We run visitor services for office lobbies, clinics and exhibition halls, and our reception desks are short of staff.
We need a design for a self-driving reception robot with a touch screen in its chest, a head with a face, and two arms that gesture.

1. Volume is 60 robots a year. Aim for a build cost of at most $7,000 each, and $30,000 for all tooling.
2. Height 1,350 to 1,650 mm. With its arms down it must fit 650 mm of length and 580 mm of width. Mass at most 65 kg.
3. The screen is 24 inch, upright. Its live picture must lie between 500 and 1,250 mm above the floor, for seated and standing visitors.
4. The head turns at least 50° each way and, looking ahead, nods at least 12° up and down. Each arm rises at least 80° forward. Arms carry nothing, and a person must be able to stop one by hand.
5. It drives at 0.7 m/s on dry indoor floors, and takes 5° ramps and 10 mm door sills. It must stop short of stairs. If it nudges someone, it must stop before its hard covers press on them.
6. It runs six hours on 24 V at an average of 80 W, and is full again within ten hours on our existing docks. These have an infrared beacon and two sprung pads, 60 mm apart and 57 mm above the floor, giving 5 A.
7. Visitors push things. It must neither break nor topple under 100 N sideways near an arm's tip, 100 N down on the brow or on the front of the base, or 100 N on its emergency stop.
8. The emergency stop follows ISO 13850, works without software, and leaves the robot held on a 5° ramp.
9. It looks glossy white with lit accents, and shows no screws from the front.
10. One technician with hand tools changes battery or screen while the robot stands.

# The design

## What a lobby does to 52 kg

I budget 52 kg, with the centre of mass over the axle and about 490 mm up. From this:

- A 5° ramp pulls with 52 × 9.81 × sin 5° = 44 N. Starting at 0.8 m/s² adds 42 N.
- Six hours at 80 W take 480 Wh.
- The emergency stop sits on a back that slopes in below it, so a push on it also lifts. At 1,010 mm, 100 N gives about 110 N m about the front wheels.

## Keeping the tyres down and the lidar level

Two 165 mm hub motors stand on the middle axis, 380 apart, so the robot turns on the spot. Four swivel casters without springs carry the body. At the foot of a 5° ramp the floor falls away under the axle by up to 217 × 193 / 410 × tan 5° = 9 mm. Each wheel therefore trails on a sprung arm with 11 mm of travel each way.

The spring gives 7.4 N/mm × 19 mm = 141 N. Over levers of 65 and 115 mm, and with the wheel's own weight, that puts about 115 N on each tyre. Ramp and start together need 86 N from 230 N of tyre load, a friction of 0.37, and 3.6 N m per motor of its rated 5.

| Choice | Taken | Alternative | Why the alternative loses |
|---|---|---|---|
| Suspension | sprung wheels, unsprung casters | six rigid wheels | tyres hang up to 9 mm clear at a ramp |
| | | sprung casters | the lidar tilts at each stop |
| Outer support | eight fixed wheels, 2 mm off the floor | casters further out | no room to swivel inside the bumper |
| Large covers | vacuum formed | injection moulded | $30,000 over 14 formed shapes is $2,100 a mould |
| Shoulder drive | motor beside, 2:1 belt | motor in line | blocks the shaft that the arm's lead runs through |
| Nod | worm | plain gears | needs current all day to hold the head |

## Where it tips

The front anti-tip wheels stand 241 mm ahead of the axle: 510 N × 0.241 = 123 N m. Before the driven wheels lift, the body leans 3°, which costs 13. The remaining 110 N m only equals the push on the stop button. Sideways it stands about 100 N m: enough for 100 N at the tip of a hanging arm, 73 N m, but not of one raised level, 111 N m. The size limits leave about 30 mm more at each end and side, and the base must spend it on setting the anti-tip wheels further out. Sideways that gives only 100 + 510 × 0.03 = 115 N m, so ballast low in the chassis must add a margin, to be worked out within 65 kg and tried on ramps and sills.

## Seeing, touching, stopping

The lidar looks through an 18 mm gap round the base's front and sides. The front pillars each shade about 7° of its view. Front drop sensors look down at 35° through the same gap, and meet the floor 340 mm ahead of the casters. Braking with 8 N m gives 8 / 0.0825 / 52 = 1.9 m/s², so a stop from 0.7 m/s takes 0.16 m with 40 ms of delay.

A soft contact edge stands 12 to 16 mm ahead of the skirt. Within 300 mm of anything the robot creeps at 0.05 m/s, and it reverses and turns on the spot no faster at its edge, so that half a turn takes 20 s. Switching, delay and braking then take 4 + 2 + 2 = 8 mm, even down a 5° ramp at 65 kg. From 0.1 m/s they would take 4 + 4 + 5 = 13 mm there at only 52 kg, more than the edge has. An arm raised forward reaches past the edge, so the robot drives and turns only with both arms down.

## Arms and head

| Axis | Needs | Has |
|---|---|---|
| Shoulder | 1 kg at 0.2 m: 2 N m | 2.7 × 2, less losses: 5 N m at 45°/s |
| Head turn | 0.06 kg m² to 60°/s in 0.2 s: 0.3 N m | 0.6 × 3, less losses: 1.5 N m |
| Nod | 3 kg, 50 mm off its axis: 1.5 N m | 0.15 × 1.5 × 40 at 30% efficiency: 2.7, less the gears' losses: about 2.5 N m |

At its peak of 8 N m, with 2 N m of its own weight helping, the arm's tip pushes with 10 / 0.42 = 24 N, which a hand stops. Slip hubs protect the gears at 9 N m in the shoulder, 3.6 in the neck and 5 in the nod.

A 100 N sideways push near the tip bends the arm's spine, a 62 × 22 × 4 mm aluminium channel. At the hub's edge this is 35,000 N mm / 955 mm³ = 37 MPa, against a yield strength of about 190. The shoulder's two bearings are 28 mm apart and take 37.5 / 0.028 = 1.3 kN each, within the roughly 2.3 kN static rating of their size.

On the brow, 100 N at 120 mm exceeds the slip torque, so the head sinks onto buttresses at 17°.

## Screen and spine

Two 25 × 25 × 2 steel posts rise from the deck. The push on the stop button bends each with about 39 N m: 30 MPa. The screen hangs in front of them on two brackets and leans back 8°; its picture runs from about 575 to 1,095 mm.

## Sixty sets of covers

| Pieces | Material | Process and what it asks |
|---|---|---|
| Skirt, dome, torso, arm covers, bumper | ABS, 3 mm | vacuum formed, routed, painted; seams lie where each piece leaves its mould |
| Blocks, hooks and ribs cemented to covers | ABS | filament printed; same plastic as the covers |
| Jaw, crown, collar, neck bracket | PA12 | powder printed; takes sockets and posts |
| Visor, rear window, arm lenses | acrylic | formed |
| Light diffusers and rings | acrylic | laser cut flat |
| Chassis plate, deck, frame | steel S235 | laser cut, posts sawn; frame welded |
| Battery tray and straps, screen brackets, arm spines | steel DC01, aluminium 5052 | laser cut, bent |
| Swing arms, forks, shoulder housings | aluminium 6061 | milled |
| Shafts, worm | steel C45 | turned, ground |
| Worm wheel | phosphor bronze | hobbed |

Motors, casters, bearings, slip hubs, battery, screen, computers and sensors are bought.

## Supply, stop and leads

A 24 V 20 Ah lithium iron phosphate pack holds 480 Wh. Each of the stop button's two contacts drops its own relay in the drive supply and its own in the brake supply. Motors lose power and springs apply the wheel brakes. On the ramp these hold 8 N m against 44 × 0.0825 = 3.6, or 4.6 at 65 kg.

The joint board's power lead climbs one post and the stop button's lead the other. Arm and head leads pass through hollow shafts with slack; neither arms nor neck turn far enough to need slip rings. The face display's 4 mm lead bows sideways on 18 mm bends as the head nods.

## Building it, and opening it again

Running gear goes onto the chassis plate first, then base electrics, deck and frame. Shoulders and neck come as bench-built units, followed by dome, side shells, head and arms. Screen, chest panel, back cover, skirt, battery and rear shell go on last, so they come off a standing robot. The chest panel drops 10 mm into catches and is screwed through the open back. The battery is a drawer behind the rear shell.

## Check against the brief

The larger base, its ballast, the edge's rear half, the scanner, the 25 Ah pack, the stiffer wheel springs and the stop button's yellow plate are not yet in the model that follows, and must be in before it is released.

| Need | Verdict |
|---|---|
| Cost, tooling | not costed; forming, printing and laser cutting serve it, but a safety-rated scanner costs thousands of dollars and may break the $7,000; parts, labour and moulds must be priced before release |
| Size | met: 1,499 high (1,350 to 1,650 allowed), about 590 long, 520 wide. The larger base will take up nearly all of the 650 × 580, and must be measured |
| Mass | 52 kg budgeted, perhaps 58 as built; to be weighed. Ballast, larger pack, longer edge and scanner must share the 7 kg left |
| Screen height | met: picture from 575 to 1,095 mm, within 500 to 1,250 |
| Head, arms | met: 60°, 15°, 90° against 50°, 12°, 80°. Fully turned, the nod is cut to 6° down and 12° up so that the jaw clears the collar |
| Stopping an arm by hand | met: at most 24 N at the tip |
| Speed, ramp | met on the slope: 0.7 m/s, 3.6 of 5 N m, or 4.4 with ballast up to 65 kg. At its foot and crest the anti-tip wheels touch down, and at 65 kg a start on it needs a friction of 86 × 65 / 52 / 230 = 0.47, since ballast loads only the casters; both to be tested |
| 10 mm sill | wheel travel suffices: 11 mm. From a standstill the front anti-tip wheels must climb 8 mm under about 125 N: 125 × tan 41° = 109 N, a friction of 109 / 230 = 0.47, but 0.69 at 65 kg. The side ones behind the axle then climb under about 171 N, which needs 0.65, or 0.94 at 65 kg: more than a floor can be trusted to give. Stiffer wheel springs have to be worked out with the ballast; casters and anti-tip wheels from a standstill to be tested |
| Stairs | met on the level: 0.16 of 0.34 m forwards (0.19 at 65 kg), under 0.01 of 0.21 m in reverse at 0.05 m/s; to be tested on dark floors |
| Nudging someone | creeping straight ahead, it stops in 8 of the edge's 12 mm, even down a 5° ramp at 65 kg: met on paper, if the motors hold that speed until the brakes grip. Rolling free for the 40 ms of delay would take all 12 mm; to be tested. Missed in reverse, in turns and at full speed, where only the sensors protect. The edge must run right round the base, clear of the charging contacts. Behind, it must stand 8 mm beyond the head, which reaches back 295 mm as it looks up, and still let the dock's pads touch: this has to be worked out with the larger base, and with the docks measured. At full speed a safety-rated scanner must force the creep in time; its cost and place have to be worked out |
| Six hours | missed with an aged pack, and only just met with a new one: 480 of 480 Wh; to be tested. It needs a 25 Ah pack, whose 600 Wh leave just 480 when aged to 80%, so it must be replaced by then. A quarter more pack is some 28 mm taller, and leads pass 17 mm above the present one: tray, straps and leads have to be worked out anew |
| Recharge | met after a six-hour run, which takes 20 Ah: 4 h switched off, about 8 h standing by at 2.5 A. From empty the 25 Ah pack takes 5 and 10 h, so standing by leaves no margin; to be tested. The contacts match the pads, 60 mm apart and 57 up, but end some 4 mm inside the rear shell's lower edge: the pads' reach must be measured |
| 100 N, breakage | arm's spine and shoulder bearings hold; arm covers, brow, dome and the cover round the stop button to be tested |
| 100 N, toppling | hanging arm met: 73 of about 100 N m. Brow and base front met: the brow lies behind the front anti-tip wheels, and the base's foremost edge gives 100 × 0.06 = 6 of 110 N m. Arm raised level missed: 111. Stop button missed on paper: 110 of 110 N m, with no margin; to be tested. The larger base and its ballast have to be worked out. A lasting shove of under 100 N at shoulder height can overturn it over a rear corner, which the new base and ballast must also prevent |
| Emergency stop | circuit meets the need; ISO 13850 to be assessed. It asks for yellow behind the red button, where the cover is white: a yellow plate must be added. Ramp hold met: 8 against 4.6 N m at 65 kg, with a tyre friction of 0.24 |
| Looks | met from a visitor's eye height with the arms down: seen from the front, all screws lie behind or under covers. An arm raised forward shows its inner face, where white caps cover all screw heads but the top one, which clears the shoulder cap by only 0.7 mm and stays hidden in that gap. Most covers are painted white, with lights in flanks, arms and ears; the paint's gloss has still to be specified |
| Service | met: the battery drawer has two screws, behind the hatch and the rear shell's four; the screen has four, behind the back cover's twelve and the chest panel's four. The screen weighs 5 kg and the loaded drawer about 6, or 7.5 with the 25 Ah pack |

design.py (build123d, millimetres) builds the pieces and their assembly, and ends with product, the parts list, where each made piece names the folder of its shop programs. Part 1 of 5:

FILE: design.py
"""Reception robot with a chest screen. x forward, y to its left, z up; origin on the floor between the wheels."""
import math
from bisect import bisect
from functools import cache
from itertools import accumulate

from build123d import *


YEARLY = 60
WALL = 3  # formed ABS covers
SEAM = 1  # between fixed covers
BOND = 0.2  # glue line on curved faces
BIG = 2000  # larger than any piece
CLEAR = {3: 3.4, 4: 4.5, 5: 5.5, 6: 6.6, 8: 9, 10: 11}
PITCH = {3: 0.5, 4: 0.7, 5: 0.8, 6: 1, 8: 1.25, 10: 1.5}
TAP_DRILL = {3: 2.5, 4: 3.3, 5: 4.2, 6: 5, 8: 6.8}
INSERT_L = {3: 6, 4: 8}
FLOAT_D = 6  # under an M4 flange screw, so that a cover is set by its seams
SIDES = (-1, 1)  # right, left
UP = (Align.CENTER, Align.CENTER, Align.MIN)
DOWN = (Align.CENTER, Align.CENTER, Align.MAX)

# ---- Axes
WHEEL_D, WHEEL_W, TRACK = 165, 46, 380
SHOULDER_X, SHOULDER_Z, ARM_POSE = -85, 1108, 3.5
NECK_X, PITCH_Z = -75, 1345
ARM_BACK, ARM_FORWARD, YAW_RANGE, PITCH_RANGE, OVERRUN = 20, 90, 60, 15, 5

# ---- Base skin. Rows: front x, its z, rear x, its z, half width, fullness in front and behind
BASE_ROWS = [(289, 40, -281, 40, 242, 3.05, 3.0), (285, 125, -275, 125, 237, 3.05, 3.0), (282, 175, -270, 175, 231, 3.08, 3.0), (279, 221, -262, 221, 222, 3.12, 3.0),
             (273, 260, -244, 270, 212, 3.3, 3.0), (259, 296, -212, 322, 202, 3.65, 3.05), (233, 320, -167, 374, 193, 4.2, 3.1), (202, 332, -116, 418, 182, 4.9, 3.1),
             (170, 338, -66, 452, 164, 5.0, 3.1), (140, 341, -10, 481, 130, 4.4, 3.1)]
BASE_TAPER = 2.5  # degrees by which its sides close in toward the back
SKIRT_Z = 84
GAP_Z, GAP_TOP, GAP_END_X = 203, 221, -115  # the lidar looks through this gap
GAP_END_Y, LINER_WALL, LAP = 208, 2, 12  # a liner closes the gap's ends, and laps the rear shell by so much
DOME_OPENING_X = 168
DOME_BLOCK, DOME_BLOCK_AT, DOME_SCREW = (20, 36, 24), 70, [(-12, 0)]  # two in front and one at each side, so far from the middle
SONAR_Y, SONAR_Z, SONAR_PITCH, SONAR_D = (-207, -110, 0, 110, 207), 131, 20, 12
REAR_SONAR_Y, RECEIVER_Z, RECEIVER_D = 90, 112, 10  # sonars and the dock's receiver in the rear shell
SHELL_SCREWS, DROP_EYE_D = [(150, 97), (155, 240)], 18  # y and z, into blocks on the chassis and stays on the deck
TONGUE, TONGUE_Z = (28, 12, 3), {"Front skirt": [150], "Front dome": [245, 302], "Rear shell": [110, 178, 272, 322]}  # behind the side seams
HATCH_W, HATCH_Z, HATCH_TOP, HATCH_R = 260, 180, 396, 50
SERVICE_Y, SERVICE_Z, SERVICE_HOLES = 45, 150, (20.2, 16.2)  # for a 20 mm round switch and a GX16 socket
BUMPER_X, BUMPER_HALF, BUMPER_R, BUMPER_TAPER, BUMPER_Z, BUMPER_DRAFT = (-271, 281), 232, (181, 170), 2, 38, 3
BUMPER_OPENING, BUMPER_ROUND = (490, 406, 134, 155), 7
# The contact edge round its front half stands 12 to 16 ahead of the skirt; switching and stopping from the creeping speed take 8.
EDGE_DEPTH, EDGE_Z = 20, (50, 75)

# ---- Torso skin. Side profile from the front foot over the shoulder to the back foot: x, z, and the edge's radii along and across
TORSO_ROWS = [(183, 240, 15, 15), (183, 340, 15, 15), (183, 440, 15, 15), (178, 550, 15, 15), (166, 680, 15, 15), (152, 805, 16, 15), (135, 930, 18, 15),
              (118, 1035, 21, 15), (103, 1108, 25, 15), (82, 1150, 27, 15), (45, 1184, 28, 15), (-2, 1208, 28, 15), (-40, 1219, 28, 15), (-70, 1222.5, 28, 15),
              (-105, 1223, 28, 15), (-140, 1222, 28, 17), (-190, 1214, 32, 28), (-227, 1195, 36, 40), (-244, 1160, 40, 50), (-232, 1110, 46, 62), (-192, 1020, 62, 76),
              (-142, 900, 82, 84), (-103, 780, 96, 84), (-70, 640, 100, 84), (-48, 520, 100, 84), (-42, 420, 100, 84), (-42, 330, 100, 84), (-42, 240, 100, 84)]
TORSO_HALF, CHEST_HALF, TORSO_TOP = 184, 169, 1222
TOP_SEAM_X, BACK_FOOT_Z = -112, (405, 480)
SCREEN_X, SCREEN_Z, SCREEN_LEAN = 126, 835, 8  # middle of the recess's floor
WINDOW_L, WINDOW_W = 578, 302
MIC_SLOT, MIC_Z = (100, 13), 1163
DEPTH_SLOT, DEPTH_Z = (124, 26), 495
# The light strip, up its front edge and down its rear edge: x, z, and the width of the groove's bevel
STRIP = [(144, 442, 9), (151, 446, 9), (153, 457, 9), (152, 480, 9), (149, 524, 9), (140, 614, 9), (127, 712, 9), (113, 799, 9), (95, 885, 9), (77, 948, 9), (56, 1008, 9), (39, 1042, 9),
         (20, 1066, 9), (2, 1075, 9), (-12, 1066, 10), (-13, 1047, 18), (0, 1024, 27), (21, 993, 30), (46, 945, 26), (68, 881, 19), (89, 796, 14), (105, 708, 14), (118, 610, 14),
         (128, 520, 14), (132, 478, 13), (134, 455, 11), (137, 445, 10)]
GROOVE_DEPTH, STRIP_SLOT_W, DIFFUSER_T = 7, 8, 3
RECESS_LIP, RECESS_DRAFT, RECESS_R = 4, 12, 7
# Behind each front seam four wedge hooks of the chest panel drop into catches on the flank; along each rear seam the back cover is screwed to three blocks on the flank
CATCH_Z, CATCH_L, CATCH_BAR, CATCH_CHEEK = (375, 490, 740, 980), 24, (7.2, 12.2), 2.5  # the bar's faces lie so deep under the skin
HOOK_T, HOOK_DEPTH, HOOK_NECK, HOOK_PRONG, HOOK_FOOT, HOOK_PLAY, HOOK_DROP = 3, 19, 10, 8, (18, 40), 0.2, 10
SEAM_BLOCK_Z, SEAM_BLOCK_X, SEAM_BLOCK_W, SEAM_BLOCK_T, SEAM_SCREW_X = (490, 760, 1030), (-38, 18), 18, 13, -29
CAP_D, CAP_T = 158, 11
COLLAR_FRONT, COLLAR_REAR, COLLAR_HALF = 35, -162, 100
COLLAR_TOP = [(33, 1208), (7, 1229), (-28, 1242), (-85, 1249), (-152, 1248)]
NECK_D, NECK_TOP = 110, 1265
NECK_OPENING, COLLAR_LEDGE = 68, 6  # the chest panel lies on the ledge
VENT, VENT_PITCH = (70, 4), 9  # slots in the back cover
FAN_Z, SPEAKER_Z, SPEAKER_Y, STOP_Z, RELEASE_AT = 640, 935, 58, 1010, (-50, 995)

# ---- Arm skin, from the shoulder axis: half breadth, height
ARM_ROWS = [(0, 80), (30, 75), (58, 56), (76, 18), (80, -40), (77, -120), (67, -205), (52, -300), (37, -375), (22, -411), (0, -423)]
RING_ROWS = [(0, 55), (22, 52), (44, 38), (59, 8), (63, -40), (59, -95), (50, -155), (37, -208), (26, -242), (15, -261), (0, -267)]
ARM_IN, ARM_SEAM, ARM_OUT = 198, 216, 250
ARM_CEMENT = 0.16  # between the rims of its shells
RING_W, RING_T, LENS_RISE, LENS_WALL = 9, 3, 10, 2
ARM_POSTS, ARM_RIB_Y, ARM_RIB_T, RIB_SCREW_X = [(0, -65), (0, -230)], (-145, -335), 14, 13
ARM_ACCESS_D, LENS_MAGNETS, MAGNET = 56, [(0, -50), (0, -160)], (10, 4)

# ---- Head skin, from the neck axis. Rows: z, front x, rear x, half width, x of the widest place, fullness
CROWN_ROWS = [(1360, 167, -232, 158, 10, 2.5), (1398, 165, -213, 157, 10, 2.5), (1424, 159, -190, 150, 10, 2.45), (1452, 137, -157, 130, 8, 2.35),
              (1473, 106, -118, 102, 4, 2.2), (1487, 74, -78, 72, 2, 2.1), (1496, 40, -40, 40, 0, 2), (1499, 16, -16, 16, 0, 2)]
CROWN_RIM = [(-240, 1397), (-130, 1399), (-78, 1398), (-58, 1393), (-42, 1381), (-18, 1375), (30, 1376), (68, 1379), (97, 1389), (120, 1404), (143, 1417), (180, 1428)]
BLISTER_AT, BLISTER_SPREAD, BLISTER_RISE = (0, 1392), (55, 24), 4  # the crown swells over each ear
JAW_ROWS = [(1271, 62, 0, 30, 30, 2), (1275, 92, -30, 60, 30, 2.1), (1284, 113, -68, 85, 26, 2.2), (1298, 128, -112, 105, 22, 2.35), (1315, 138, -148, 120, 18, 2.5),
            (1338, 145, -173, 132, 14, 2.5), (1368, 149, -182, 139, 10, 2.45), (1400, 151, -184, 141, 10, 2.45), (1450, 152, -185, 142, 10, 2.45)]
JAW_FOOT, JAW_TOP, HEAD_WALL, VISOR_WALL = 1285, 1400, 2.5, 2
FACE_CUT = [(200, 1325), (88, 1324), (76, 1410)]
NAPE_CUT = [(-220, 1347), (-39, 1317), (-68, 1410)]
VISOR_X, VISOR_Z, NAPE_X, NAPE_Z = 67, (1316, 1428), -32, (1309, 1410)  # their edges lie behind jaw and crown
EAR_X, EAR_Z, EAR_D, EAR_RING_W, EAR_SINK = 14, 1354, 76, 8, 8
DISPLAY, DISPLAY_X, DISPLAY_Z = (170, 66, 8), 88, 1373  # draws eyes and mouth behind the visor
CAMERA_Z, CAMERA_EYE_D = 1411, 8

# ---- Chassis, all of it
PLATE_TOP, PLATE_T, PLATE_INSET = 76, 4, 10
BUMPER_TOP, BUMPER_SCREWS = PLATE_TOP + WALL, [(211, -170), (211, 170), (-110, -209), (-110, 209)]
WHEEL_BAY_X, CLAMP_BAY, BAY_R, BAY_EDGING = 88, (36, 111), 8, (2.5, 1.2)  # the leads from the axle clear the edging at the droop stop
AXLE_D, AXLE_FLATS, AXLE_BORE, AXLE_END_Y = 16, 13, 9, 137
FRONT_CASTER_X, REAR_CASTER_X, CASTER_Y, CASTER_D, CASTER_TRAIL = 199, -175, 149, 55, 18
# The body stands on four rigid casters; each driven wheel trails on a sprung arm, with 11 of travel each way for a 5 degree ramp or a 10 mm sill.
# Anti-tip wheels stand just inside the bumper, where a caster has no room to swivel, and touch down at under 2 degrees of lean: x, and y of the face they run on.
TIP_WHEELS, TIP_D, TIP_W, TIP_RISE, TIP_AXLE_L, TIP_PLAY = [(241, 74), (115, 205), (-115, 193), (-227, 74)], 65, 22, 2, 16, 0.2
TIP_BRACKET, TIP_SCREWS = (40, 32), (11, 21)  # width and foot; the screws across and inward
SWING_X, SWING_Y, SWING_W, SWING_H = (-30, 142), 151, 26, 20
CLAMP, CLAMP_SCREWS, CLAMP_GAP = (60, SWING_W, 22), (20, 7), 0.3
PIVOT_X, PIVOT_Z, BOLT_D, PIVOT_L = 115, (WHEEL_D + AXLE_FLATS + SWING_H) / 2, 10, 40
BUSH_D, BUSH_L, BUSH_FLANGE = 13, 10, (16, 1.5)
FORK, FORK_FLOOR, FORK_SCREWS, FORK_GAP = (50, 50, 35), 12.5, (15, 8), SWING_W + 2 * BUSH_FLANGE[1] + 0.2
SWING_RANGE = math.degrees(math.acos(SWING_H / 2 / math.hypot(FORK_FLOOR, FORK[0] / 2)) - math.atan2(FORK[0] / 2, FORK_FLOOR))
SPRING_X, GUIDE_L, SPRING_SINK = 50, 80, 2
SPRING_D, SPRING_WIRE, SPRING_COILS, SPRING_FREE = 20, 2.5, 10, 66  # 140 N as fitted, which with the wheel's weight puts 115 N on its tyre, and 140 N on a sill
SPRING_Z = PIVOT_Z + SWING_H / 2 - SPRING_SINK
SPRING_FITTED = PLATE_TOP + GUIDE_L - 2 - SPRING_Z
BATTERY, BATTERY_X, TRAY_T, TRAY_PLAY, PAD_T, PAD_GAP = (190, 170, 110), -17, 1.5, 1.5, 5, 3.5
STRAP_X, STRAP_SCREW_Y = (-70, 36), 99
RUNNER_Y, RUNNER_W, TRAY_KEEPER_X, TRAY_SCREW_X, KEEPER_D, TRAY_KEEPER_L = 92, 32, 92, -172, 7, 2
FUSE_HOLDER, FUSE_AT = (44, 16, 28), (-25, 90)
GROUND_SCREW, TOOTHED_WASHER, TERMINAL_T = (-130, -155), (4.3, 8, 1.2), 0.8
DRIVER, DRIVER_X, DRIVER_SCREWS = (150, 97, 31), 165, (70, 35)
LIDAR_X, LIDAR_Z, LIDAR_D, LIDAR_H, LIDAR_SCREWS, LIDAR_FEET = 180, 181, 76, 41, (20, 20), (25, 80)
# The drop sensors see the floor outside the wheels' track, 340 ahead of the front casters and 210 behind the rear ones.
DROP_SENSOR, DROP_SCREWS, DROP_TILT, DROP_WALL = (30, 13, 14), [(-10, 0), (10, 0)], 35, 4
FRONT_DROP_Y, FRONT_DROP, DROP_WINDOW, REAR_DROP = 135, (-31, 8), (-35, -8), (-8, 47)  # from the skin's inside, and above the holder's foot
DOCK_GROMMET, EDGE_GROMMET = (-196, 0), (222, 104)
CONTACT_Y, CONTACT_Z, CONTACT_D, CONTACT_X, CONTACT_BLOCK = 30, 57, 20, -258, (30, 96, 27)
CONTACT_SCREWS, CONTACT_WALL, CONTACT_BOSS, CONTACT_STUD = [(-236, -12), (-236, 12)], 10, 38, 27
PILLARS, PILLAR_D, DECK_Z = [(75, -125), (75, 125), (-95, -125), (-95, 125)], 20, GAP_TOP + WALL
DECK_X, DECK_HALF, DECK_TOP = (-162, 192), 145, DECK_Z + PLATE_T
FRAME_WINDOW, FRAME_WINDOW_X, DECK_SLOT, DECK_SLOTS = (56, 120, 8), 30, (24, 70, 8), [(-136, 20), (105, 0)]
POWER_BOARD, POWER_BOARD_AT = (100, 148), (-72, -36)
CHASSIS_BOARD, CHASSIS_BOARD_AT = (70, 130), (153, 0)
JOINT_BOARD, JOINT_BOARD_Z = (130, 100), 885
BOARD_EDGE, STANDOFF_L, SWITCH_PLUG_PEG = 5, 12, (3, 6.2)
POWER_PLUGS = {"battery": (-41, 36), "switch": (-26, 56), "earth": (-43, 4), "socket": (-42, -57), "dock": (-22, -65), "wheels": (43, 22), "joints": (43, 4), "converter": (43, -14),
               "signals": (43, -44), "buttons": (24, -66), "right brake": (-8, -66), "left brake": (3, -66)}
CHASSIS_PLUGS = {"edge": (-28, 48), "front sonars": (-28, -22), "rear sonars": (-28, -42), "battery": (-28, -4), "power": (-28, 22), **{f"drop {k}": (28, 14 * k + 2) for k in range(4)},
                 "supply": (28, -44), "host": (28, -26), "wheels": (0, -54)}
JOINT_PLUGS = {**{f"{name} motor": (x, 42) for name, x in (("left", -42), ("yaw", -14), ("pitch", 14), ("right", 42))},
               **{f"{name} encoder": (x, 8) for name, x in (("left", -48), ("yaw", -27), ("pitch", 27), ("right", 48))},
               "left arm": (-58, -10), "left flank": (-58, -25), "right arm": (58, -10), "right flank": (58, -25), "head": (0, 8), "power": (-57, 27), "host": (40, -43)}
CONVERTER, CONVERTER_AT, CONVERTER_SCREW_X = (74, 58, 24), (-68, 72), 42
DOME_BOLTS = [(110, -122), (110, 122), (160, -85), (160, 85)]
SKIRT_SCREW, SKIRT_KEEPER_X, SKIRT_KEEPER_L = (122, 222, 94), 253, 5
ANCHOR_Y, ANCHOR_SCREW_X, ANCHOR_T = 216, (100, 110), 2
REAR_BLOCK_SCREWS, STAY_SCREWS = [(-22, -9), (-22, 9)], [(-100, 0), (-86, 0)]  # from the skin's inside
SONAR_COUPLING, BACK_COUPLING, ARM_COUPLING, HEAD_COUPLING = (20, 14, 7), (32, 26, 10), (18, 7, 5), (20, 20, 8)  # where leads part with a cover, an arm or the head
SKIRT_COUPLING_AT, SHELL_COUPLING_AT, BACK_COUPLING_AT, ARM_COUPLING_Y, HEAD_COUPLING_X = (40, -200), (-152, -42), (-82, 730), 26, 28

# ---- Frame and screen, all of it
POST_X, POST_Y, TUBE, TUBE_WALL, FRAME_T = 35, 95, 25, 2, 6
POST_Z = (DECK_TOP + FRAME_T, 1056)
FOOT_BOLTS = [(-3, -125), (-3, 125)]
CROSSBAR_Z, CROSSBAR = (520, 800), (340, 30, 4)
BACK_POST_Y, FLANK_BLOCK_Y = 62, 160
BACK_BLOCK_X, BACK_BLOCK_Z, BACK_BLOCK_PITCH = -184, 1040, 18
TRAY_SLOT, TRAY_SLOT_Z, TIE_RISE = (90, 22, 8), (558, 762), 6
TRAY_Z, TRAY_HALF, COMPUTER_Z, COMPUTER_SCREWS = (500, 945), 80, 660, (42, 78)
TOP_BAR_SCREWS = [(-30, -85), (-30, 85), (2, -62), (2, 62)]
GLASS, SCREEN_BODY, SCREEN_SCREWS = (324, 604, 3), (318, 556, 28), (124, 170)
SCREEN_BACK = -WALL - GLASS[2] - SCREEN_BODY[2]
BRACKET_T, BRACKET_BOLT_Z, POST_SLEEVE_D = 2, (620, 1000), 10
CHEST_SCREWS, CHEST_SCREW_Y, CHEST_TAB = [(160, 484), (26, 1166)], 124, 16
COLLAR_SCREWS = [(NECK_X, -43), (NECK_X, 43)]
BACK_RESTS, NECK_POST_D = [(-126, -62), (-126, 62)], 10

# ---- Bearings (bore, outside, width, flange) and gearmotors (body, length, pilot, screw circle, shaft, its length)
F6804, F6806, F608, F626, FLANGE_T = (20, 32, 7, 35), (30, 42, 7, 45), (8, 22, 7, 25), (6, 19, 6, 22), 1.5
ARM_MOTOR, YAW_MOTOR, PITCH_MOTOR = (36, 104, 22, 28, 8, 28), (28, 72, 16, 22, 6, 25), (28, 60, 16, 22, 6, 25)
ENCODER_T = 9
TIGHT, EASY = 0.01, -0.02  # on a shaft's diameter: k6 under the bearing at its shoulder, f7 where parts slide on

# ---- Shoulder: x level, y up, z outward from the robot's middle
SHOULDER_PLATE_Z, SHOULDER_PLATE_T, NECK_PLATE_Z, NECK_PLATE_T = POST_Z[1] + FRAME_T, 5, 1149, 6
HOUSING_HALF, HOUSING_IN, HOUSING_OUT, HOUSING_SCREW_X = 38, 149, TORSO_HALF - WALL, 28
HOUSING_Y = (SHOULDER_PLATE_Z + SHOULDER_PLATE_T - SHOULDER_Z, NECK_PLATE_Z - SHOULDER_Z)
HOUSING_MID = (HOUSING_IN + HOUSING_OUT) / 2
HUB_D, HUB_FACE, HUB_CIRCLE, HUB_SCREWS, SHAFT_BORE, SHAFT_END = 50, ARM_IN + WALL, 36, 5, 10, 98
STOP_R, STOP_PIN, ARM_MID = 21, (5, 24), 180 / HUB_SCREWS  # the pin is half a screw pitch off the arm, so that one spine suits both sides
CAP_SCREWS, CAP_SEAT_W, CAP_SEAT_DEPTH = [(-31, 0), (31, 0)], 8.4, 5  # the heads' seats open into the cap's bore
ARM_ENCODER = (56, 24)  # outside, radius of its screws
BELT_PITCH, BELT_W, PULLEY_TEETH, BELT_CENTRES = 5, 9, (20, 40), 73.3  # HTD 300-5M
BELT_Z, PULLEY_W, PULLEY_FLANGES, PULLEY_HUB = 119.5, 14, (36, 71), (18, 8)
ARM_CLUTCH = (F6804[0], 45, 32, 30, 11, PULLEY_W, 10)  # a slip hub: bore, outside, the wheel's seat, thread; lengths of flange, wheel and nut
KEY, KEY_Z, KEY_DEPTH = (6, 6, 20), 126, 3.5  # DIN 6885 A
MOTOR_FACE, MOTOR_BRACKET_T, MOTOR_FOOT = 107, 3, (26, 87)
SPINE_T, SPINE_W, SPINE_H, SPINE_Y, SPINE_SLOTS = 4, 62, 22, (-350, 34), [(-186, 50), (-284, 70)]

# ---- Neck, all of it
NECK_HOUSING_D, NECK_HOUSING_L, NECK_SPIGOT_D, NECK_SCREW_R = 64, 38, 48, 27.5
SLEEVE_D, SLEEVE_Z, SLEEVE_BORE, SLEEVE_PILOT = 58, (1094, 1270), 20, 34
MODULE, PINION_TEETH, YAW_TEETH, WORM_GEAR_TEETH, GEAR_W, BACKLASH = 1, 24, 72, 36, 10, 0.1
HUB_L, GEAR_HUB_D, YAW_GEAR_Z, LIMIT_T, GEAR_SCREW_R = 8, 15, 1166, 2, 23
YAW_CLUTCH = (YAW_MOTOR[4], 20, 12, 10, HUB_L, GEAR_W, 8)
YAW_CENTRES = MODULE * (PINION_TEETH + YAW_TEETH) / 2
YAW_ENCODER = (64, NECK_SCREW_R)

# ---- Inside the head, from the pitch axis
FLOOR_Z, FLOOR_SCREWS, BOWL_R, BOWL_TOP = SLEEVE_Z[1] - PITCH_Z, (13, 19), 88, -50
# The cowl is a ball about the pitch axis with flat sides. A socket in the jaw follows it with an even gap, and is so wide that its rim stays 25 from the collar through a full nod straight ahead.
# As the head turns, the joint board cuts the nod back to keep that room: to 6 degrees down and 12 up at the end of the turn.
COWL_R, COWL_HALF, COWL_GAP, COWL_TOP = 118, 74, 2, [(125, -25), (45, -49), (-25, -49), (-88, -18), (-125, -12)]
DISH_R, DISH_AT = 330, (22, -77)  # the cowl's underside, and its lowest place
CHEEK_Y, CHEEK_R = (24, 31), 21
WHEEL_TEETH, WORM_D, WORM_HALF, WHEEL_FACE, WORM_SHOULDER = 40, 14, 10, 6, 16
PITCH_CLUTCH, CROSS_PIN, WAVE_WASHER, WAVE_GAP = (F608[0], 30, 21, 20, 11, WHEEL_FACE, 12), (3, 20), (8.4, 16, 0.5), 0.7
WORM_X = -(MODULE * WHEEL_TEETH + WORM_D) / 2
PITCH_MOTOR_X = WORM_X - MODULE * (PINION_TEETH + WORM_GEAR_TEETH) / 2
LEAD_ANGLE = math.degrees(math.atan(MODULE / WORM_D))
MOTOR_PLATE_Z, MOTOR_PLATE_T, WORM_GEAR_Z = WORM_SHOULDER + FLANGE_T, 5, 34
WORM_SEAT_D, WORM_PLAY = F626[1] - 0.01, 0.05  # M7; between the bearings, whose seats are milled in one set-up
MOTOR_PLATE_SCREWS, MOTOR_PLATE_DOWELS, DOWEL, DOWEL_SUNK = [(-27, -20), (-27, 20), (-45, -20), (-45, 20)], [(-36, -20), (-36, 20)], (3, 10), 6
PITCH_ENCODER = (38, 16)
BLOCK_Y, BLOCK, BLOCK_SCREW_X = CHEEK_Y[1] + FLANGE_T + ENCODER_T + 1 + WAVE_GAP, (64, 12, 22), 24
HEAD_PLATE_Z, HEAD_PLATE_T, TONGUE_HALF = 12, 3, 36
DISPLAY_SCREWS, CAMERA_SCREWS, CAMERA_SPACER = [(-25, 8), (25, 8), (-25, 24), (25, 24)], [(-11, 0), (11, 0)], (3.2, 7, 27)
JAW_POSTS, CROWN_POSTS = [(-20, -98), (-20, 98), (52, -88), (52, 88)], [(62, -58), (62, 58)]
CROWN_TAB_Y, CROWN_SCREW_Z, CROWN_SLIDE = 22, 1384, 12.5
PITCH_STOP, PITCH_STOP_X = PITCH_RANGE + 2, (17, 29)
# The face display's lead bows to the right, with slack for the nod from stop to stop; the radius of its bends is in diameters
NOD_BOW_X, NOD_BOW_Y, NOD_BOW_Z, NOD_BEND = 62, -28, (-40, -18), 4.5
# The face camera's screened lead arches from the port on top of the display to the camera's side; the radius of its bends is in diameters
CAMERA_LEAD_Y, CAMERA_LEAD_RISE, CAMERA_LEAD_BEND = (45, 26, 16), 32, 5


# ================================================================ Curves and skins
def blend(rows, count, size=lambda row: row):
    """That many rows at even steps along a smooth curve through the given ones."""
    knots = [0, *accumulate(math.dist(size(a), size(b)) for a, b in zip(rows, rows[1:]))]
    steps = [b - a for a, b in zip(knots, knots[1:])]
    columns = []
    for values in zip(*rows):
        rates = [(b - a) / h for a, b, h in zip(values, values[1:], steps)]
        carry, bends = [0], [0]
        for k in range(1, len(steps)):
            pivot = 2 * (steps[k - 1] + steps[k]) - steps[k - 1] * carry[-1]
            carry.append(steps[k] / pivot)
            bends.append((6 * (rates[k] - rates[k - 1]) - steps[k - 1] * bends[-1]) / pivot)
        bends.append(0)
        for k in range(len(steps) - 1, 0, -1):
            bends[k] -= carry[k] * bends[k + 1]
        column = []
        for i in range(count):
            s = knots[-1] * i / (count - 1)
            k = min(bisect(knots, s), len(steps)) - 1
            t = (s - knots[k]) / steps[k]
            column.append((1 - t) * values[k] + t * values[k + 1] - steps[k] ** 2 * t * (1 - t) * ((2 - t) * bends[k] + (1 + t) * bends[k + 1]) / 6)
        columns.append(column)
    return list(zip(*columns))


def oval(front, rear, half, n, middle, count=48):
    """Points (x, y) round a rounded square; n is 2 for an ellipse and grows with the fullness; (in front, behind) if they differ."""
    points = []
    for k in range(count):
        c, s = math.cos(math.tau * k / count), math.sin(math.tau * k / count)
        power = n[c < 0] if isinstance(n, tuple) else n
        r = (abs(c) ** power + abs(s) ** power) ** (-1 / power)
        points.append((middle + r * c * (front - middle if c > 0 else middle - rear), r * s * half))
    return points


def skin(rings, inset=0.0, closed=True):
    """The solid lofted through flat rings of points, which run anticlockwise about the way they follow each other; inset moves its skin inward."""
    wires, count = [], len(rings[0])
    for j, ring in enumerate(rings):
        before, after = rings[max(j - 1, 0)], rings[min(j + 1, len(rings) - 1)]
        points = []
        for k, point in enumerate(ring):
            along = ring[(k + 1) % count] - ring[k - 1] if closed else ring[min(k + 1, count - 1)] - ring[max(k - 1, 0)]
            points.append(point - along.cross(after[k] - before[k]).normalized() * inset)
        if j in (0, len(rings) - 1):
            up = (ring[count // 3] - ring[0]).cross(ring[2 * count // 3] - ring[0]).normalized()
            level = sum(p.dot(up) for p in points) / count
            points = [p - up * (p.dot(up) - level) for p in points]
        curve = Edge.make_spline(points, periodic=closed, parameters=list(range(count + closed)))
        wires.append(Wire([curve] if closed else [curve, Edge.make_line(points[-1], points[0])]))
    return Solid.make_loft(wires)


def inward(points, by, closed=True):
    """An anticlockwise outline, moved inward."""
    count, moved = len(points), []
    for k, (u, v) in enumerate(points):
        a, b = (points[k - 1], points[(k + 1) % count]) if closed else (points[max(k - 1, 0)], points[min(k + 1, count - 1)])
        step = (by[k] if isinstance(by, list) else by) / math.dist(a, b)
        moved.append((u - (b[1] - a[1]) * step, v + (b[0] - a[0]) * step))
    return moved


def outline(points):
    """The face inside a smooth closed curve."""
    return Face(Wire([Edge.make_spline([Vector(p) for p in points], periodic=True, parameters=list(range(len(points) + 1)))]))


def room(x=(-BIG, BIG), y=(-BIG, BIG), z=(-BIG, BIG)):
    """A box between limits."""
    x, y, z = sorted(x), sorted(y), sorted(z)
    return Solid.make_box(x[1] - x[0], y[1] - y[0], z[1] - z[0], Plane((x[0], y[0], z[0])))


def across(face, y0=-300, y1=300):
    """A face drawn in x and z, run from y0 to y1."""
    return Solid.extrude(Plane.XZ.offset(-y0) * face, (0, y1 - y0, 0))


def meets(body, start, way):
    """Where a line from start first leaves the body: a plane with z outward and x level."""
    point, normal = min(((p, n) for p, n in body.find_intersection_points(Axis(start, way)) if (p - Vector(start)).dot(Vector(way)) > 0), key=lambda hit: (hit[0] - Vector(start)).length)
    return Plane(point, x_dir=Vector(0, 0, 1).cross(normal), z_dir=normal)


def sides(*points):
    """Each point (x, y) on the right and on the left."""
    return [(x, side * y) for x, y in points for side in SIDES]


def corners(x, y):
    return sides((x, y), (-x, y))


def bolt_circle(radius, count, start=0):
    return [(radius * math.cos(math.radians(start + 360 * k / count)), radius * math.sin(math.radians(start + 360 * k / count))) for k in range(count)]


def bores(planes, d, reach=12):
    """Drilled holes through a cover, square to its skin."""
    return [Solid.make_cylinder(d / 2, 2 * reach, plane.offset(-reach)) for plane in planes]


def drill(d, depth):
    """A hole down from each place."""
    Cylinder(d / 2, depth, align=DOWN, mode=Mode.SUBTRACT)


def tap(m, depth):
    """A blind tapped hole."""
    drill(m, depth)
    drill(TAP_DRILL[m], depth + 3 * PITCH[m])


def insert_hole(m):
    drill(m + 1, INSERT_L[m] + 3)


def bent(points, t):
    """The section of a bent sheet along its middle line; the inside radius is one thickness."""
    with BuildSketch() as section:
        with BuildLine():
            FilletPolyline(points, radius=1.5 * t)
        trace(line_width=t)
    return section.sketch


def turned(*profile):
    """Revolves (diameter, z) corners about z."""
    with BuildPart() as part:
        with BuildSketch(Plane.XZ):
            Polygon([(d / 2, z) for d, z in profile], align=None)
        revolve(axis=Axis.Z)
    return part.part


def base_rings(rows, count):
    slope = math.tan(math.radians(BASE_TAPER))
    return [[Vector(x, y * (1 + slope * x / half), zr + (zf - zr) * (x - rear) / (front - rear)) for x, y in oval(front, rear, half, (nf, nr), (front + rear) / 2)]
            for front, zf, rear, zr, half, nf, nr in blend(rows, count, lambda row: row[:4])]


@cache
def base_body(inset=0.0):
    return skin(base_rings(BASE_ROWS, 22), inset)


@cache
def torso_line(count=130):
    return [(x, min(z, TORSO_TOP), *edge) for x, z, *edge in blend(TORSO_ROWS, count, lambda row: row[:2])]


def torso_section(y):
    """The torso's outline in x and z at that distance from its middle."""
    rows = torso_line()
    rises = [min(max((abs(y) - TORSO_HALF + d) / d, 0), 1) for _, _, _, d in rows]
    return inward([row[:2] for row in rows], [row[2] * (1 - math.sqrt(1 - rise ** 2)) for row, rise in zip(rows, rises)], closed=False)


def torso_body(levels, inset):
    return skin([[Vector(x, -y, z) for x, z in torso_section(y)] for y in levels], inset, closed=False)


@cache
def flank_body(inset=0.0):
    """The torso's right flank."""
    return torso_body([160, 163, 166, 169, 171.5, 174, 176.5, 179, 181, 182.5, 183.5, 183.9, TORSO_HALF], inset)


@cache
def back_body(inset=0.0):
    levels = [12, 36, 58, 78, 94, 107, 119, 130, 140, 149, 157, 164, 169, 173, 177, 180, 182]
    return torso_body([-y for y in levels[::-1]] + levels, inset)


@cache
def middle_body(inset=0.0):
    """The torso's profile, run straight across."""
    points = [Vector(p) for p in inward([row[:2] for row in torso_line()], inset, closed=False)]
    return across(Face(Wire([Edge.make_spline(points), Edge.make_line(points[-1], points[0])])), -TORSO_HALF - 30, TORSO_HALF + 30)


SCREEN = Plane((SCREEN_X, 0, SCREEN_Z), x_dir=(0, 1, 0), z_dir=(math.cos(math.radians(SCREEN_LEAN)), 0, math.sin(math.radians(SCREEN_LEAN))))


@cache
def chest_body(inset=0.0):
    """The profile with the screen's recess."""
    taper, depth, lip = RECESS_DRAFT, 45, RECESS_LIP
    grow = inset * math.tan(math.radians(45 - taper / 2))
    with BuildPart() as recess:
        with BuildSketch(SCREEN.offset(-inset)):
            RectangleRounded(WINDOW_W + 2 * (lip + grow), WINDOW_L + 2 * (lip + grow), 7 + grow)
        extrude(amount=depth, taper=-taper)
        fillet(recess.faces().sort_by(Axis(SCREEN.origin, SCREEN.z_dir))[0].edges(), 2.5 + inset)
    with BuildPart() as chest:
        add(middle_body(inset))
        add(recess.part, mode=Mode.SUBTRACT)
        front = max(chest.faces(), key=lambda face: face.area)
        fillet(front.inner_wires()[0].edges(), RECESS_R - inset)
    return chest.part


def teardrop(rows, count=40):
    """An arm's outline, anticlockwise from its top; outlines with as many rows match point for point."""
    loop = [(-b, h) for b, h in rows] + rows[-2::-1]
    guide = [(-b, h) for b, h in ARM_ROWS] + ARM_ROWS[-2::-1]
    laps = [(*p, *q) for p, q in zip(loop[:-1] * 3 + loop[:1], guide[:-1] * 3 + guide[:1])]
    return [p[:2] for p in blend(laps, 6 * count + 1, lambda row: (row[2], row[3] / 2))[2 * count:4 * count]]


def pillow(rim, top, height, inset=0.0, below=8, start=8, end=84):
    """A cushion that rises from the rim at z = 0 to a flat top, on a quarter ellipse between those angles."""
    a, b = math.radians(start), math.radians(end)
    first = a - below / height
    rings = []
    for j in range(12):
        t = first + (b - first) * j / 11
        pull = (math.cos(a) - math.cos(t) if t > a else (t - a) * math.sin(a)) / (math.cos(a) - math.cos(b))
        z = height * (math.sin(t) - math.sin(a)) / (math.sin(b) - math.sin(a))
        rings.append([Vector(p[0] + (q[0] - p[0]) * pull, p[1] + (q[1] - p[1]) * pull, z) for p, q in zip(rim, top)])
    return skin(rings, inset)


@cache
def arm_outer_body(inset=0.0):
    return pillow(teardrop(ARM_ROWS), inward(teardrop(RING_ROWS), -2), ARM_OUT - ARM_SEAM, inset)


@cache
def arm_inner_body(inset=0.0):
    return pillow(teardrop(ARM_ROWS), inward(teardrop(ARM_ROWS), 11), ARM_SEAM - ARM_IN, inset, below=6)


def head_rings(rows, count):
    return [[Vector(x, y, z - PITCH_Z) for x, y in oval(front, rear, half, n, middle)] for z, front, rear, half, middle, n in blend(rows, count, lambda row: row[:4])]


def swollen(point):
    (x, z), (long, high) = BLISTER_AT, BLISTER_SPREAD
    rise = BLISTER_RISE * math.exp(-((point.X - x) / long) ** 4 - ((point.Z + PITCH_Z - z) / high) ** 2)
    return point + Vector(0, math.copysign(rise, point.Y), 0)


@cache
def crown_body(inset=0.0):
    return skin([[swollen(point) for point in ring] for ring in head_rings(CROWN_ROWS, 18)], inset)


@cache
def jaw_body(inset=0.0):
    return skin(head_rings(JAW_ROWS, 18), inset)


def head_side(points):
    return [(x, z - PITCH_Z) for x, z in points]


@cache
def under_rim():
    """All that lies below the crown's rim."""
    points = [Vector(p) for p in blend(head_side(CROWN_RIM), 60)]
    corners = [points[-1], Vector(points[-1].X, -150), Vector(points[0].X, -150), points[0]]
    return across(Face(Wire([Edge.make_spline(points), *Wire.make_polygon(corners, close=False).edges()])))


def jaw_window(points, radius):
    """A window of the jaw, open to the top."""
    a, b, c = head_side(points)
    with BuildSketch() as window:
        Polygon(a, b, c, (a[0], c[1]), align=None)
        fillet(window.vertices().sort_by_distance((*b, 0))[0], radius)
    return across(window.face())


@cache
def strip_rows(count=240):
    return blend(STRIP * 3 + STRIP[:1], 3 * count + 1, lambda row: row[:2])[count:2 * count]


def strip_line(inset=0.0):
    return inward([row[:2] for row in strip_rows()], inset)


def groove(inset=0.0):
    """The groove of the right light strip."""
    slopes = [bevel / GROOVE_DEPTH for _, _, bevel in strip_rows()]
    floor, depth = TORSO_HALF - GROOVE_DEPTH - inset, GROOVE_DEPTH + 1
    rim = lambda h: strip_line([-0.5 - inset * math.tan(math.atan(1 / slope) / 2) - h * slope for slope in slopes])
    return Solid.make_loft([(Plane.XZ.offset(floor + h) * outline(rim(h))).outer_wire() for h in (0, depth)], ruled=True)


@cache
def collar_body(inset=0.0):
    with BuildPart() as collar:
        with BuildSketch(Plane.XZ):
            with BuildLine():
                top = Spline(inward(COLLAR_TOP, inset, closed=False))
                Polyline(top @ 1, (COLLAR_REAR + inset, 1236 - inset), (COLLAR_REAR + inset, 1170), (COLLAR_FRONT - inset, 1170), top @ 0)
            make_face()
        extrude(amount=COLLAR_HALF - inset, both=True)
        fillet([e for e in collar.edges() if e.center().Z > 1180 and abs(e.center().Y) > 50], 6 - inset)
    return collar.part


# ================================================================ Covers of the base
def rounded(size, by=0.0):
    """A rounded rectangle (length, width, radius, and a second radius if the rear corners differ), grown by that much all round."""
    with BuildSketch() as sketch:
        Rectangle(size[0] + 2 * by, size[1] + 2 * by)
        fillet(sketch.vertices().group_by(Axis.X)[-1], size[2] + by)
        fillet(sketch.vertices().group_by(Axis.X)[0], size[-1] + by)
    return sketch.face()


def slot(length, width):
    with BuildSketch() as sketch:
        SlotOverall(length, width)
    return sketch.face()


def upright(face, z0=0, z1=600):
    return Solid.extrude(Pos(0, 0, z0) * face, (0, 0, z1 - z0))


@cache
def skirt_body(inset=0.0):
    with BuildPart() as skirt:
        add(base_body(inset))
        split(bisect_by=Plane.XY.offset(GAP_Z - inset), keep=Keep.BOTTOM)
        fillet(skirt.faces().sort_by(Axis.Z)[-1].edges(), 6 - inset)
    return skirt.part


@cache
def sonar_seats():
    return [meets(base_body(), (0, y, SONAR_Z), (1, 0, 0)) for y in SONAR_Y]


@cache
def rear_seat(y, z):
    return meets(base_body(), (0, y, z), (-1, 0, 0))


def rear_sonar_seats():
    return [rear_seat(side * REAR_SONAR_Y, SONAR_Z) for side in SIDES]


def sonar_eyes(seats):
    return [Plane(seat.location * Pos(0, side * SONAR_PITCH / 2)) for seat in seats for side in SIDES]


def footing(seat, z):
    """A level frame at that height, plumb with the skin's inside at the seat; x points outward."""
    inside = seat.offset(-WALL).origin
    return Plane((inside.X, inside.Y, z), x_dir=(seat.z_dir.X, seat.z_dir.Y, 0), z_dir=(0, 0, 1)).location


def in_plan(frames, points):
    return [tuple((frame * Pos(x, y)).position)[:2] for frame in frames for x, y in points]


def shell_seats(k):
    """Of the rear shell's lower or upper screws."""
    return [rear_seat(side * SHELL_SCREWS[k][0], SHELL_SCREWS[k][1]) for side in SIDES]


def rear_blocks():
    return [footing(seat, BUMPER_TOP) for seat in shell_seats(0)]


def shell_stays():
    return [footing(seat, DECK_TOP) for seat in shell_seats(1)]


@cache
def sensor_holders():
    return [footing(meets(base_body(), (0, side * FRONT_DROP_Y, DECK_Z), (1, 0, 0)), DECK_Z) for side in SIDES]


def drop_seat(x, z):
    """The back of a drop sensor whose face is at that place of its holder; z is its line of sight."""
    tilt = math.radians(DROP_TILT)
    return Plane((x, 0, z), x_dir=(0, 1, 0), z_dir=(math.cos(tilt), 0, -math.sin(tilt))).offset(-DROP_SENSOR[2])


@cache
def drop_eyes():
    """Where the rear drop sensors look through the shell."""
    return [meets(base_body(WALL / 2), sight.origin, sight.z_dir).offset(WALL / 2) for sight in (Plane(block * drop_seat(*REAR_DROP).location) for block in rear_blocks())]


def gap_opening():
    """Floor and ceiling of the lidar gap leave room for the pillars and the lidar only."""
    with BuildSketch() as opening:
        RectangleRounded(*(2 * size + PILLAR_D + 5 for size in PILLARS[1]), 10)
        SlotOverall(2 * LIDAR_X + LIDAR_D + 14, LIDAR_D + 14)
    return opening.face()


def make_front_skirt():
    """Its top is the floor of the lidar gap, and roofs the wheels."""
    with BuildPart() as skirt:
        add(skirt_body())
        add(skirt_body(WALL), mode=Mode.SUBTRACT)
        add(room(x=(SEAM / 2, BIG), z=(SKIRT_Z, BIG)), mode=Mode.INTERSECT)
        add(upright(gap_opening(), GAP_Z - 10), mode=Mode.SUBTRACT)
        add(bores(sonar_eyes(sonar_seats()), SONAR_D + 0.5), mode=Mode.SUBTRACT)
    return skirt.part


def dome_opening():
    return rounded((2 * DOME_OPENING_X, 2 * CHEST_HALF + SEAM, 12))


def make_front_dome():
    # It is parted from the rear shell above the skirt's seam, so that both leave their moulds
    with BuildPart() as dome:
        add(base_body())
        add(base_body(WALL), mode=Mode.SUBTRACT)
        add(room(x=(SEAM / 2, BIG), z=(DECK_Z + BOND / 2, BIG)), mode=Mode.INTERSECT)
        add(upright(dome_opening()), mode=Mode.SUBTRACT)
    return dome.part


@cache
def dome_blocks(k):
    """The frames of the dome's front or side blocks."""
    rays = [((0, side * DOME_BLOCK_AT, DECK_Z), (1, 0, 0)) if k == 0 else ((DOME_BLOCK_AT, 0, DECK_Z), (0, side, 0)) for side in SIDES]
    return [footing(meets(base_body(), *ray), DECK_Z) for ray in rays]


def dome_screws():
    return in_plan(dome_blocks(0) + dome_blocks(1), DOME_SCREW)


def make_dome_floor():
    """The ceiling of the lidar gap. It slides in under the deck, past pillars and lidar; the dome is screwed to it through holes that let the ABS grow."""
    with BuildPart() as floor:
        with BuildSketch():
            add(Pos(0, 0, -GAP_TOP - WALL) * (base_body() & room(z=(0, GAP_TOP + WALL))).faces().sort_by(Axis.Z)[-1])
            with Locations((SEAM / 2, 0)):
                Rectangle(BIG, BIG, align=(Align.MIN, Align.CENTER), mode=Mode.INTERSECT)
            add(gap_opening(), mode=Mode.SUBTRACT)
            holes(CLEAR[4], DOME_BOLTS)
            holes(FLOAT_D, dome_screws())
            with Locations(*[holder * Pos(sum(DROP_WINDOW) / 2, 0, -DECK_Z) for holder in sensor_holders()]):
                Rectangle(DROP_WINDOW[1] - DROP_WINDOW[0] + 2 * BOND, DROP_SENSOR[0] + 2 * BOND, mode=Mode.SUBTRACT)
        extrude(amount=WALL, dir=(0, 0, 1))
    return floor.part


def hatch_face(by=0.0):
    return Plane.YZ * Pos(0, (HATCH_Z + HATCH_TOP) / 2) * rounded((HATCH_W, HATCH_TOP - HATCH_Z, HATCH_R), by)


def heel(y):
    """How far back the torso's foot reaches at that distance from its middle."""
    return min(x for x, z in torso_section(y) if BACK_FOOT_Z[0] < z < BACK_FOOT_Z[1])


@cache
def foot_opening():
    """Where the torso's back stands in the rear shell."""
    levels = [100 + 84 * math.sin(math.radians(a)) for a in range(0, 66, 8)]
    backs = [(heel(y), y) for y in levels]
    left = [Vector(p) for p in inward(backs[::-1], -SEAM, closed=False)]
    right = [Vector(p.X, -p.Y) for p in left]
    return Face(Wire([Edge.make_spline(left), Edge.make_line(left[-1], right[-1]), Edge.make_spline(right[::-1]), Edge.make_line(right[0], left[0])]))


def gap_end():
    """The lidar gap runs out in the rear shell."""
    with BuildSketch() as end:
        Polygon((20, GAP_Z), (20, GAP_TOP), (GAP_END_X, GAP_TOP), (GAP_END_X, GAP_TOP - 8), (GAP_END_X + 45, GAP_Z), align=None)
        fillet(end.vertices().group_by(Axis.X)[0], 3.5)
    return end.face()


def service_seats():
    """Of the main switch and the charge socket."""
    return [rear_seat(side * SERVICE_Y, SERVICE_Z) for side in SIDES]


def shell_holes():
    """Seats and their diameter."""
    return [*(([seat], d) for seat, d in zip(service_seats(), SERVICE_HOLES)), (sonar_eyes(rear_sonar_seats()), SONAR_D + 0.5), ([rear_seat(0, RECEIVER_Z)], RECEIVER_D + 0.5),
            (drop_eyes(), DROP_EYE_D), (shell_seats(0) + shell_seats(1), FLOAT_D)]


def make_rear_shell():
    with BuildPart() as shell:
        add(base_body())
        add(base_body(WALL), mode=Mode.SUBTRACT)
        add(room(x=(-BIG, -SEAM / 2), z=(SKIRT_Z, BIG)), mode=Mode.INTERSECT)
        add(upright(foot_opening()), mode=Mode.SUBTRACT)
        add(across(gap_end()), mode=Mode.SUBTRACT)
        add(Solid.extrude(hatch_face(SEAM / 2), (-400, 0, 0)), mode=Mode.SUBTRACT)
        for seats, d in shell_holes():
            add(bores(seats, d), mode=Mode.SUBTRACT)
    return shell.part


def hatch_seats():
    return [rear_seat(0, z) for z in (HATCH_Z + 12, HATCH_TOP - 9)]


def make_hatch():
    with BuildPart() as hatch:
        add(base_body())
        add(base_body(WALL), mode=Mode.SUBTRACT)
        add(Solid.extrude(hatch_face(-SEAM / 2), (-400, 0, 0)), mode=Mode.INTERSECT)
        add(bores(hatch_seats(), CLEAR[4]), mode=Mode.SUBTRACT)
    return hatch.part


def footprint(by=0.0):
    """The bumper's outline, grown by that much all round."""
    lean = math.radians(BUMPER_TAPER)
    left = [(x, BUMPER_HALF + by / math.cos(lean) + x * math.tan(lean)) for x in (BUMPER_X[1] + by, BUMPER_X[0] - by)]
    with BuildSketch() as plan:
        Polygon(*left, *[(x, -y) for x, y in left[::-1]], align=None)
        for end in (0, -1):
            fillet(plan.vertices().group_by(Axis.X)[end], BUMPER_R[end] + by)
    return plan.face()


@cache
def bumper_body(inset=0.0):
    below = 10
    with BuildPart() as bumper:
        with BuildSketch(Plane.XY.offset(BUMPER_Z - below)):
            add(footprint(-inset))
        extrude(amount=PLATE_TOP + WALL - inset - BUMPER_Z + below, taper=BUMPER_DRAFT)
        fillet(bumper.faces().sort_by(Axis.Z)[-1].edges(), BUMPER_ROUND - inset)
    return bumper.part


def bumper_opening():
    with BuildSketch() as opening:
        add(rounded(BUMPER_OPENING))
        RectangleRounded(2 * WHEEL_BAY_X, TRACK + WHEEL_W + 8, 6)
    return opening.face()


def anchor_screws():
    return sides(*[(x, 2 * ANCHOR_Y - SKIRT_SCREW[1]) for x in ANCHOR_SCREW_X])


def edge_outlet():
    """Where the contact edge's lead passes the bumper."""
    return meets(bumper_body(), (*EDGE_GROMMET, sum(EDGE_Z) / 2), (1, 0, 0))

def bumper_holes():
    """Seats and their diameter."""
    return [(level(BUMPER_SCREWS + anchor_screws() + in_plan(rear_blocks(), REAR_BLOCK_SCREWS), BUMPER_TOP), CLEAR[4]), (level([(SKIRT_KEEPER_X, 0)], BUMPER_TOP), CLEAR[5]),
            (level(sides((BUMPER_X[0], CONTACT_Y)), CONTACT_Z, -X), CONTACT_D + 1), ([edge_outlet()] + level([(x, y) for x, y in tip_screws() if x > BUMPER_OPENING[0] / 2], BUMPER_TOP), 8)]


def make_bumper():
    with BuildPart() as bumper:
        add(bumper_body())
        add(bumper_body(WALL), mode=Mode.SUBTRACT)
        split(bisect_by=Plane.XY.offset(BUMPER_Z))
        add(upright(bumper_opening(), PLATE_TOP - 1), mode=Mode.SUBTRACT)
        for seats, d in bumper_holes():
            add(bores(seats, d, 6), mode=Mode.SUBTRACT)
    return bumper.part


# ================================================================ Covers of the torso
def dome_height(x, y):
    return meets(base_body(), (x, y, 200), (0, 0, 1)).origin.Z


def on_screen(z):
    """How far up the screen's plane the front at that height lies."""
    return SCREEN.to_local_coords(meets(middle_body(), (0, 0, z), (1, 0, 0)).origin).Y


def chest_windows():
    return [rounded((WINDOW_W, WINDOW_L, 4)), *(Pos(0, on_screen(z)) * slot(*size) for size, z in ((MIC_SLOT, MIC_Z), (DEPTH_SLOT, DEPTH_Z)))]


@cache
def chest_foot():
    """What is trimmed off the chest panel so that it follows the dome."""
    x = TORSO_ROWS[0][0] - WALL
    spots = [SCREEN.to_local_coords(Vector(x, y, dome_height(x, y) + SEAM)) for y in (-172, -160, -140, -100, -50, 0, 50, 100, 140, 160, 172)]
    points = [Vector(p.X, p.Y) for p in spots]
    return Face(Wire([Edge.make_spline(points), *Wire.make_polygon([points[-1], points[-1] - Vector(0, 150), points[0] - Vector(0, 150), points[0]], close=False).edges()]))


def collar_notch():
    """Lets the chest panel slide on and off past the collar."""
    front, length = SCREEN.to_local_coords(meets(middle_body(), (COLLAR_FRONT, 0, SHOULDER_Z), (0, 0, 1)).origin).Z, COLLAR_FRONT - TOP_SEAM_X + 10
    return Pos(0, front - length / 2) * rounded((2 * (COLLAR_HALF + SEAM), length, 7))


def make_chest_panel():
    """Built on the screen's plane: x across, y up the screen, z out of it."""
    local = SCREEN.location.inverse()
    seam = SCREEN.to_local_coords(Vector(TOP_SEAM_X + SEAM / 2, 0, TORSO_TOP)).Z
    with BuildPart() as panel:
        add(local * chest_body())
        add(local * chest_body(WALL), mode=Mode.SUBTRACT)
        add(room(x=(SEAM / 2 - CHEST_HALF, CHEST_HALF - SEAM / 2), y=(-540, BIG), z=(seam, BIG)), mode=Mode.INTERSECT)
        add(room(y=(-BIG, 300), z=(-BIG, -100)), mode=Mode.SUBTRACT)
        add([upright(face, -60, 60) for face in (*chest_windows(), chest_foot())], mode=Mode.SUBTRACT)
        add(across(collar_notch(), 300, 500), mode=Mode.SUBTRACT)
    return panel.part


@cache
def flank_foot():
    """What is trimmed off a flank so that it follows the dome."""
    spots = [(-6, 169), (6, 169), (22, 174), (42, 179), (70, 181), (105, 181), (140, 181), (168, 181), (178, 174), (190, 169)]
    points = [Vector(x, dome_height(x, y - 1) + 2 * SEAM) for x, y in spots]
    return Face(Wire([Edge.make_spline(points), *Wire.make_polygon([points[-1], Vector(points[-1].X, 200), Vector(points[0].X, 200), points[0]], close=False).edges()]))


@cache
def strip_path():
    """The middle line of the light strip."""
    line = strip_line()
    turn = max(range(len(line)), key=lambda k: line[k][1] - line[k][0] / 2)
    return Edge.make_spline([(Vector(line[k]) + Vector(line[-round(k * (len(line) - turn) / turn)])) / 2 for k in range(5, turn - 3, 12)])


def strip_band(width):
    points = [tuple(strip_path() @ (k / 12))[:2] for k in range(13)]
    left, right = ([Vector(p) for p in inward(points, way * width / 2, closed=False)] for way in (1, -1))
    ends = [Edge.make_three_point_arc(a, Vector(points[k]) + (strip_path() % t) * way * width / 2, b) for a, b, k, t, way in ((right[-1], left[-1], -1, 1, 1), (left[0], right[0], 0, 0, -1))]
    return Face(Wire([Edge.make_spline(right), ends[0], Edge.make_spline(left[::-1]), ends[1]]))


def flank_shape(inset=0.0):
    return flank_body(inset) - groove(inset)


@cache
def make_right_flank():
    with BuildPart() as flank:
        add(flank_shape())
        add(flank_shape(WALL), mode=Mode.SUBTRACT)
        add(room(y=(-BIG, -CHEST_HALF - SEAM / 4), z=(280, BIG)), mode=Mode.INTERSECT)
        add([across(flank_foot()), across(strip_band(STRIP_SLOT_W))], mode=Mode.SUBTRACT)
        with Locations(Plane.XZ.offset(TORSO_HALF) * Pos(SHOULDER_X, SHOULDER_Z)):
            Hole(HUB_D / 2 + 1.5, 10)
            with Locations(*CAP_SCREWS):
                Hole(CLEAR[4] / 2, 10)
    return flank.part


def make_left_flank():
    return mirror(make_right_flank(), Plane.XZ)


@cache
def make_diffuser():
    with BuildPart() as diffuser:
        with BuildSketch():
            rim = outline(strip_line(0.5)).edge()
            make_face([rim.trim(k / 8, (k + 1) / 8) for k in range(8)])
        extrude(amount=DIFFUSER_T)
    return diffuser.part


@cache
def back_seat(y, z):
    return meets(middle_body(), (0, y, z), (-1, 0, 0))


def back_vents():
    """Slots over the fan and the two speakers."""
    fan = [Pos(0, FAN_Z + k * VENT_PITCH) * slot(w, VENT[1]) for k, w in zip(range(-2, 3), (36, 50, 54, 50, 36))]
    speakers = [Pos(side * SPEAKER_Y, SPEAKER_Z + k * VENT_PITCH) * slot(w, VENT[1]) for side in SIDES for k, w in zip(range(-2, 3), (24, 40, 44, 40, 24))]
    return [Plane.YZ * face for face in fan + speakers]


@cache
def fan_screws():
    seat = back_seat(0, FAN_Z)
    return [Plane(meets(middle_body(), seat.from_local_coords((*p, -20)), seat.z_dir).origin, z_dir=seat.z_dir) for p in corners(25, 25)]


def back_screws():
    return [back_seat(side * BACK_POST_Y, z) for z in (*CROSSBAR_Z, BACK_BLOCK_Z) for side in SIDES]


@cache
def rear_seam(z, side):
    """On the inside of a rear seam at that height; z points out of the skin, and x straight round the edge to the flank."""
    seat, inner = (meets(back_body(WALL), (POST_X, side * y, z), (-1, 0, 0)) for y in (CHEST_HALF - SEAM, CHEST_HALF + SEAM_SCREW_X))
    return Plane(seat.origin, x_dir=inner.z_dir.cross(seat.z_dir).cross(seat.z_dir), z_dir=seat.z_dir)


def beside_seam(z, side, x):
    """On the skin's inside, that far across the seam."""
    seam = rear_seam(z, side)
    return meets(back_body(WALL), seam.from_local_coords((x, 0, -30)), seam.z_dir)


@cache
def seam_screw(z, side):
    return beside_seam(z, side, SEAM_SCREW_X).offset(WALL)


def seam_screws():
    return [seam_screw(z, side) for z in SEAM_BLOCK_Z for side in SIDES]


@cache
def back_foot():
    """What is trimmed off the back cover so that it slides out over the rear shell."""
    left = [(y, dome_height(heel(y) - SEAM, y) + 1.5 * SEAM) for y in (0, 40, 75, 100, 120, 137, 151, 162, 171)]
    points = [Vector(-y, z) for y, z in left[:0:-1]] + [Vector(p) for p in left]
    return Plane.YZ * Face(Wire([Edge.make_spline(points), *Wire.make_polygon([points[-1], Vector(points[-1].X, 200), Vector(points[0].X, 200), points[0]], close=False).edges()]))


def make_back_cover():
    with BuildPart() as cover:
        add(back_body())
        add(back_body(WALL), mode=Mode.SUBTRACT)
        add(room(x=(-BIG, 40), y=(SEAM / 2 - CHEST_HALF, CHEST_HALF - SEAM / 2), z=(BACK_FOOT_Z[0], BIG)), mode=Mode.INTERSECT)
        add(Solid.extrude(Pos(100, 0, 0) * back_foot(), (-300, 0, 0)), mode=Mode.SUBTRACT)
        add(room(x=(TOP_SEAM_X - SEAM / 2, BIG), z=(1120, BIG)), mode=Mode.SUBTRACT)
        add([Solid.extrude(face, (-300, 0, 0)) for face in back_vents()], mode=Mode.SUBTRACT)
        add(bores(back_screws() + fan_screws(), CLEAR[4]), mode=Mode.SUBTRACT)
        add(bores(seam_screws(), FLOAT_D), mode=Mode.SUBTRACT)
        add(bores([back_seat(0, STOP_Z)], 22.5), mode=Mode.SUBTRACT)  # IEC 60947-5-1 panel holes
        add(bores([back_seat(*RELEASE_AT)], 16.2), mode=Mode.SUBTRACT)
    return cover.part


# ================================================================ Covers of the arms: origin on the shoulder axis at the seam, y up the arm, z away from the seam
def rib_screws(y):
    return [(side * RIB_SCREW_X, y) for side in SIDES]


def arm_screws():
    return ARM_POSTS + [spot for y in ARM_RIB_Y for spot in rib_screws(y)]


@cache
def make_arm_inner_shell():
    with BuildPart() as shell:
        add(arm_inner_body())
        add(arm_inner_body(WALL), mode=Mode.SUBTRACT)
        split(bisect_by=Plane.XY.offset(ARM_CEMENT / 2))
        with Locations((0, 0, ARM_SEAM - ARM_IN)):
            Hole(HUB_D / 2 + 0.5, 5)
            with Locations(*arm_screws()):
                Hole(CLEAR[4] / 2, 5)
    return shell.part
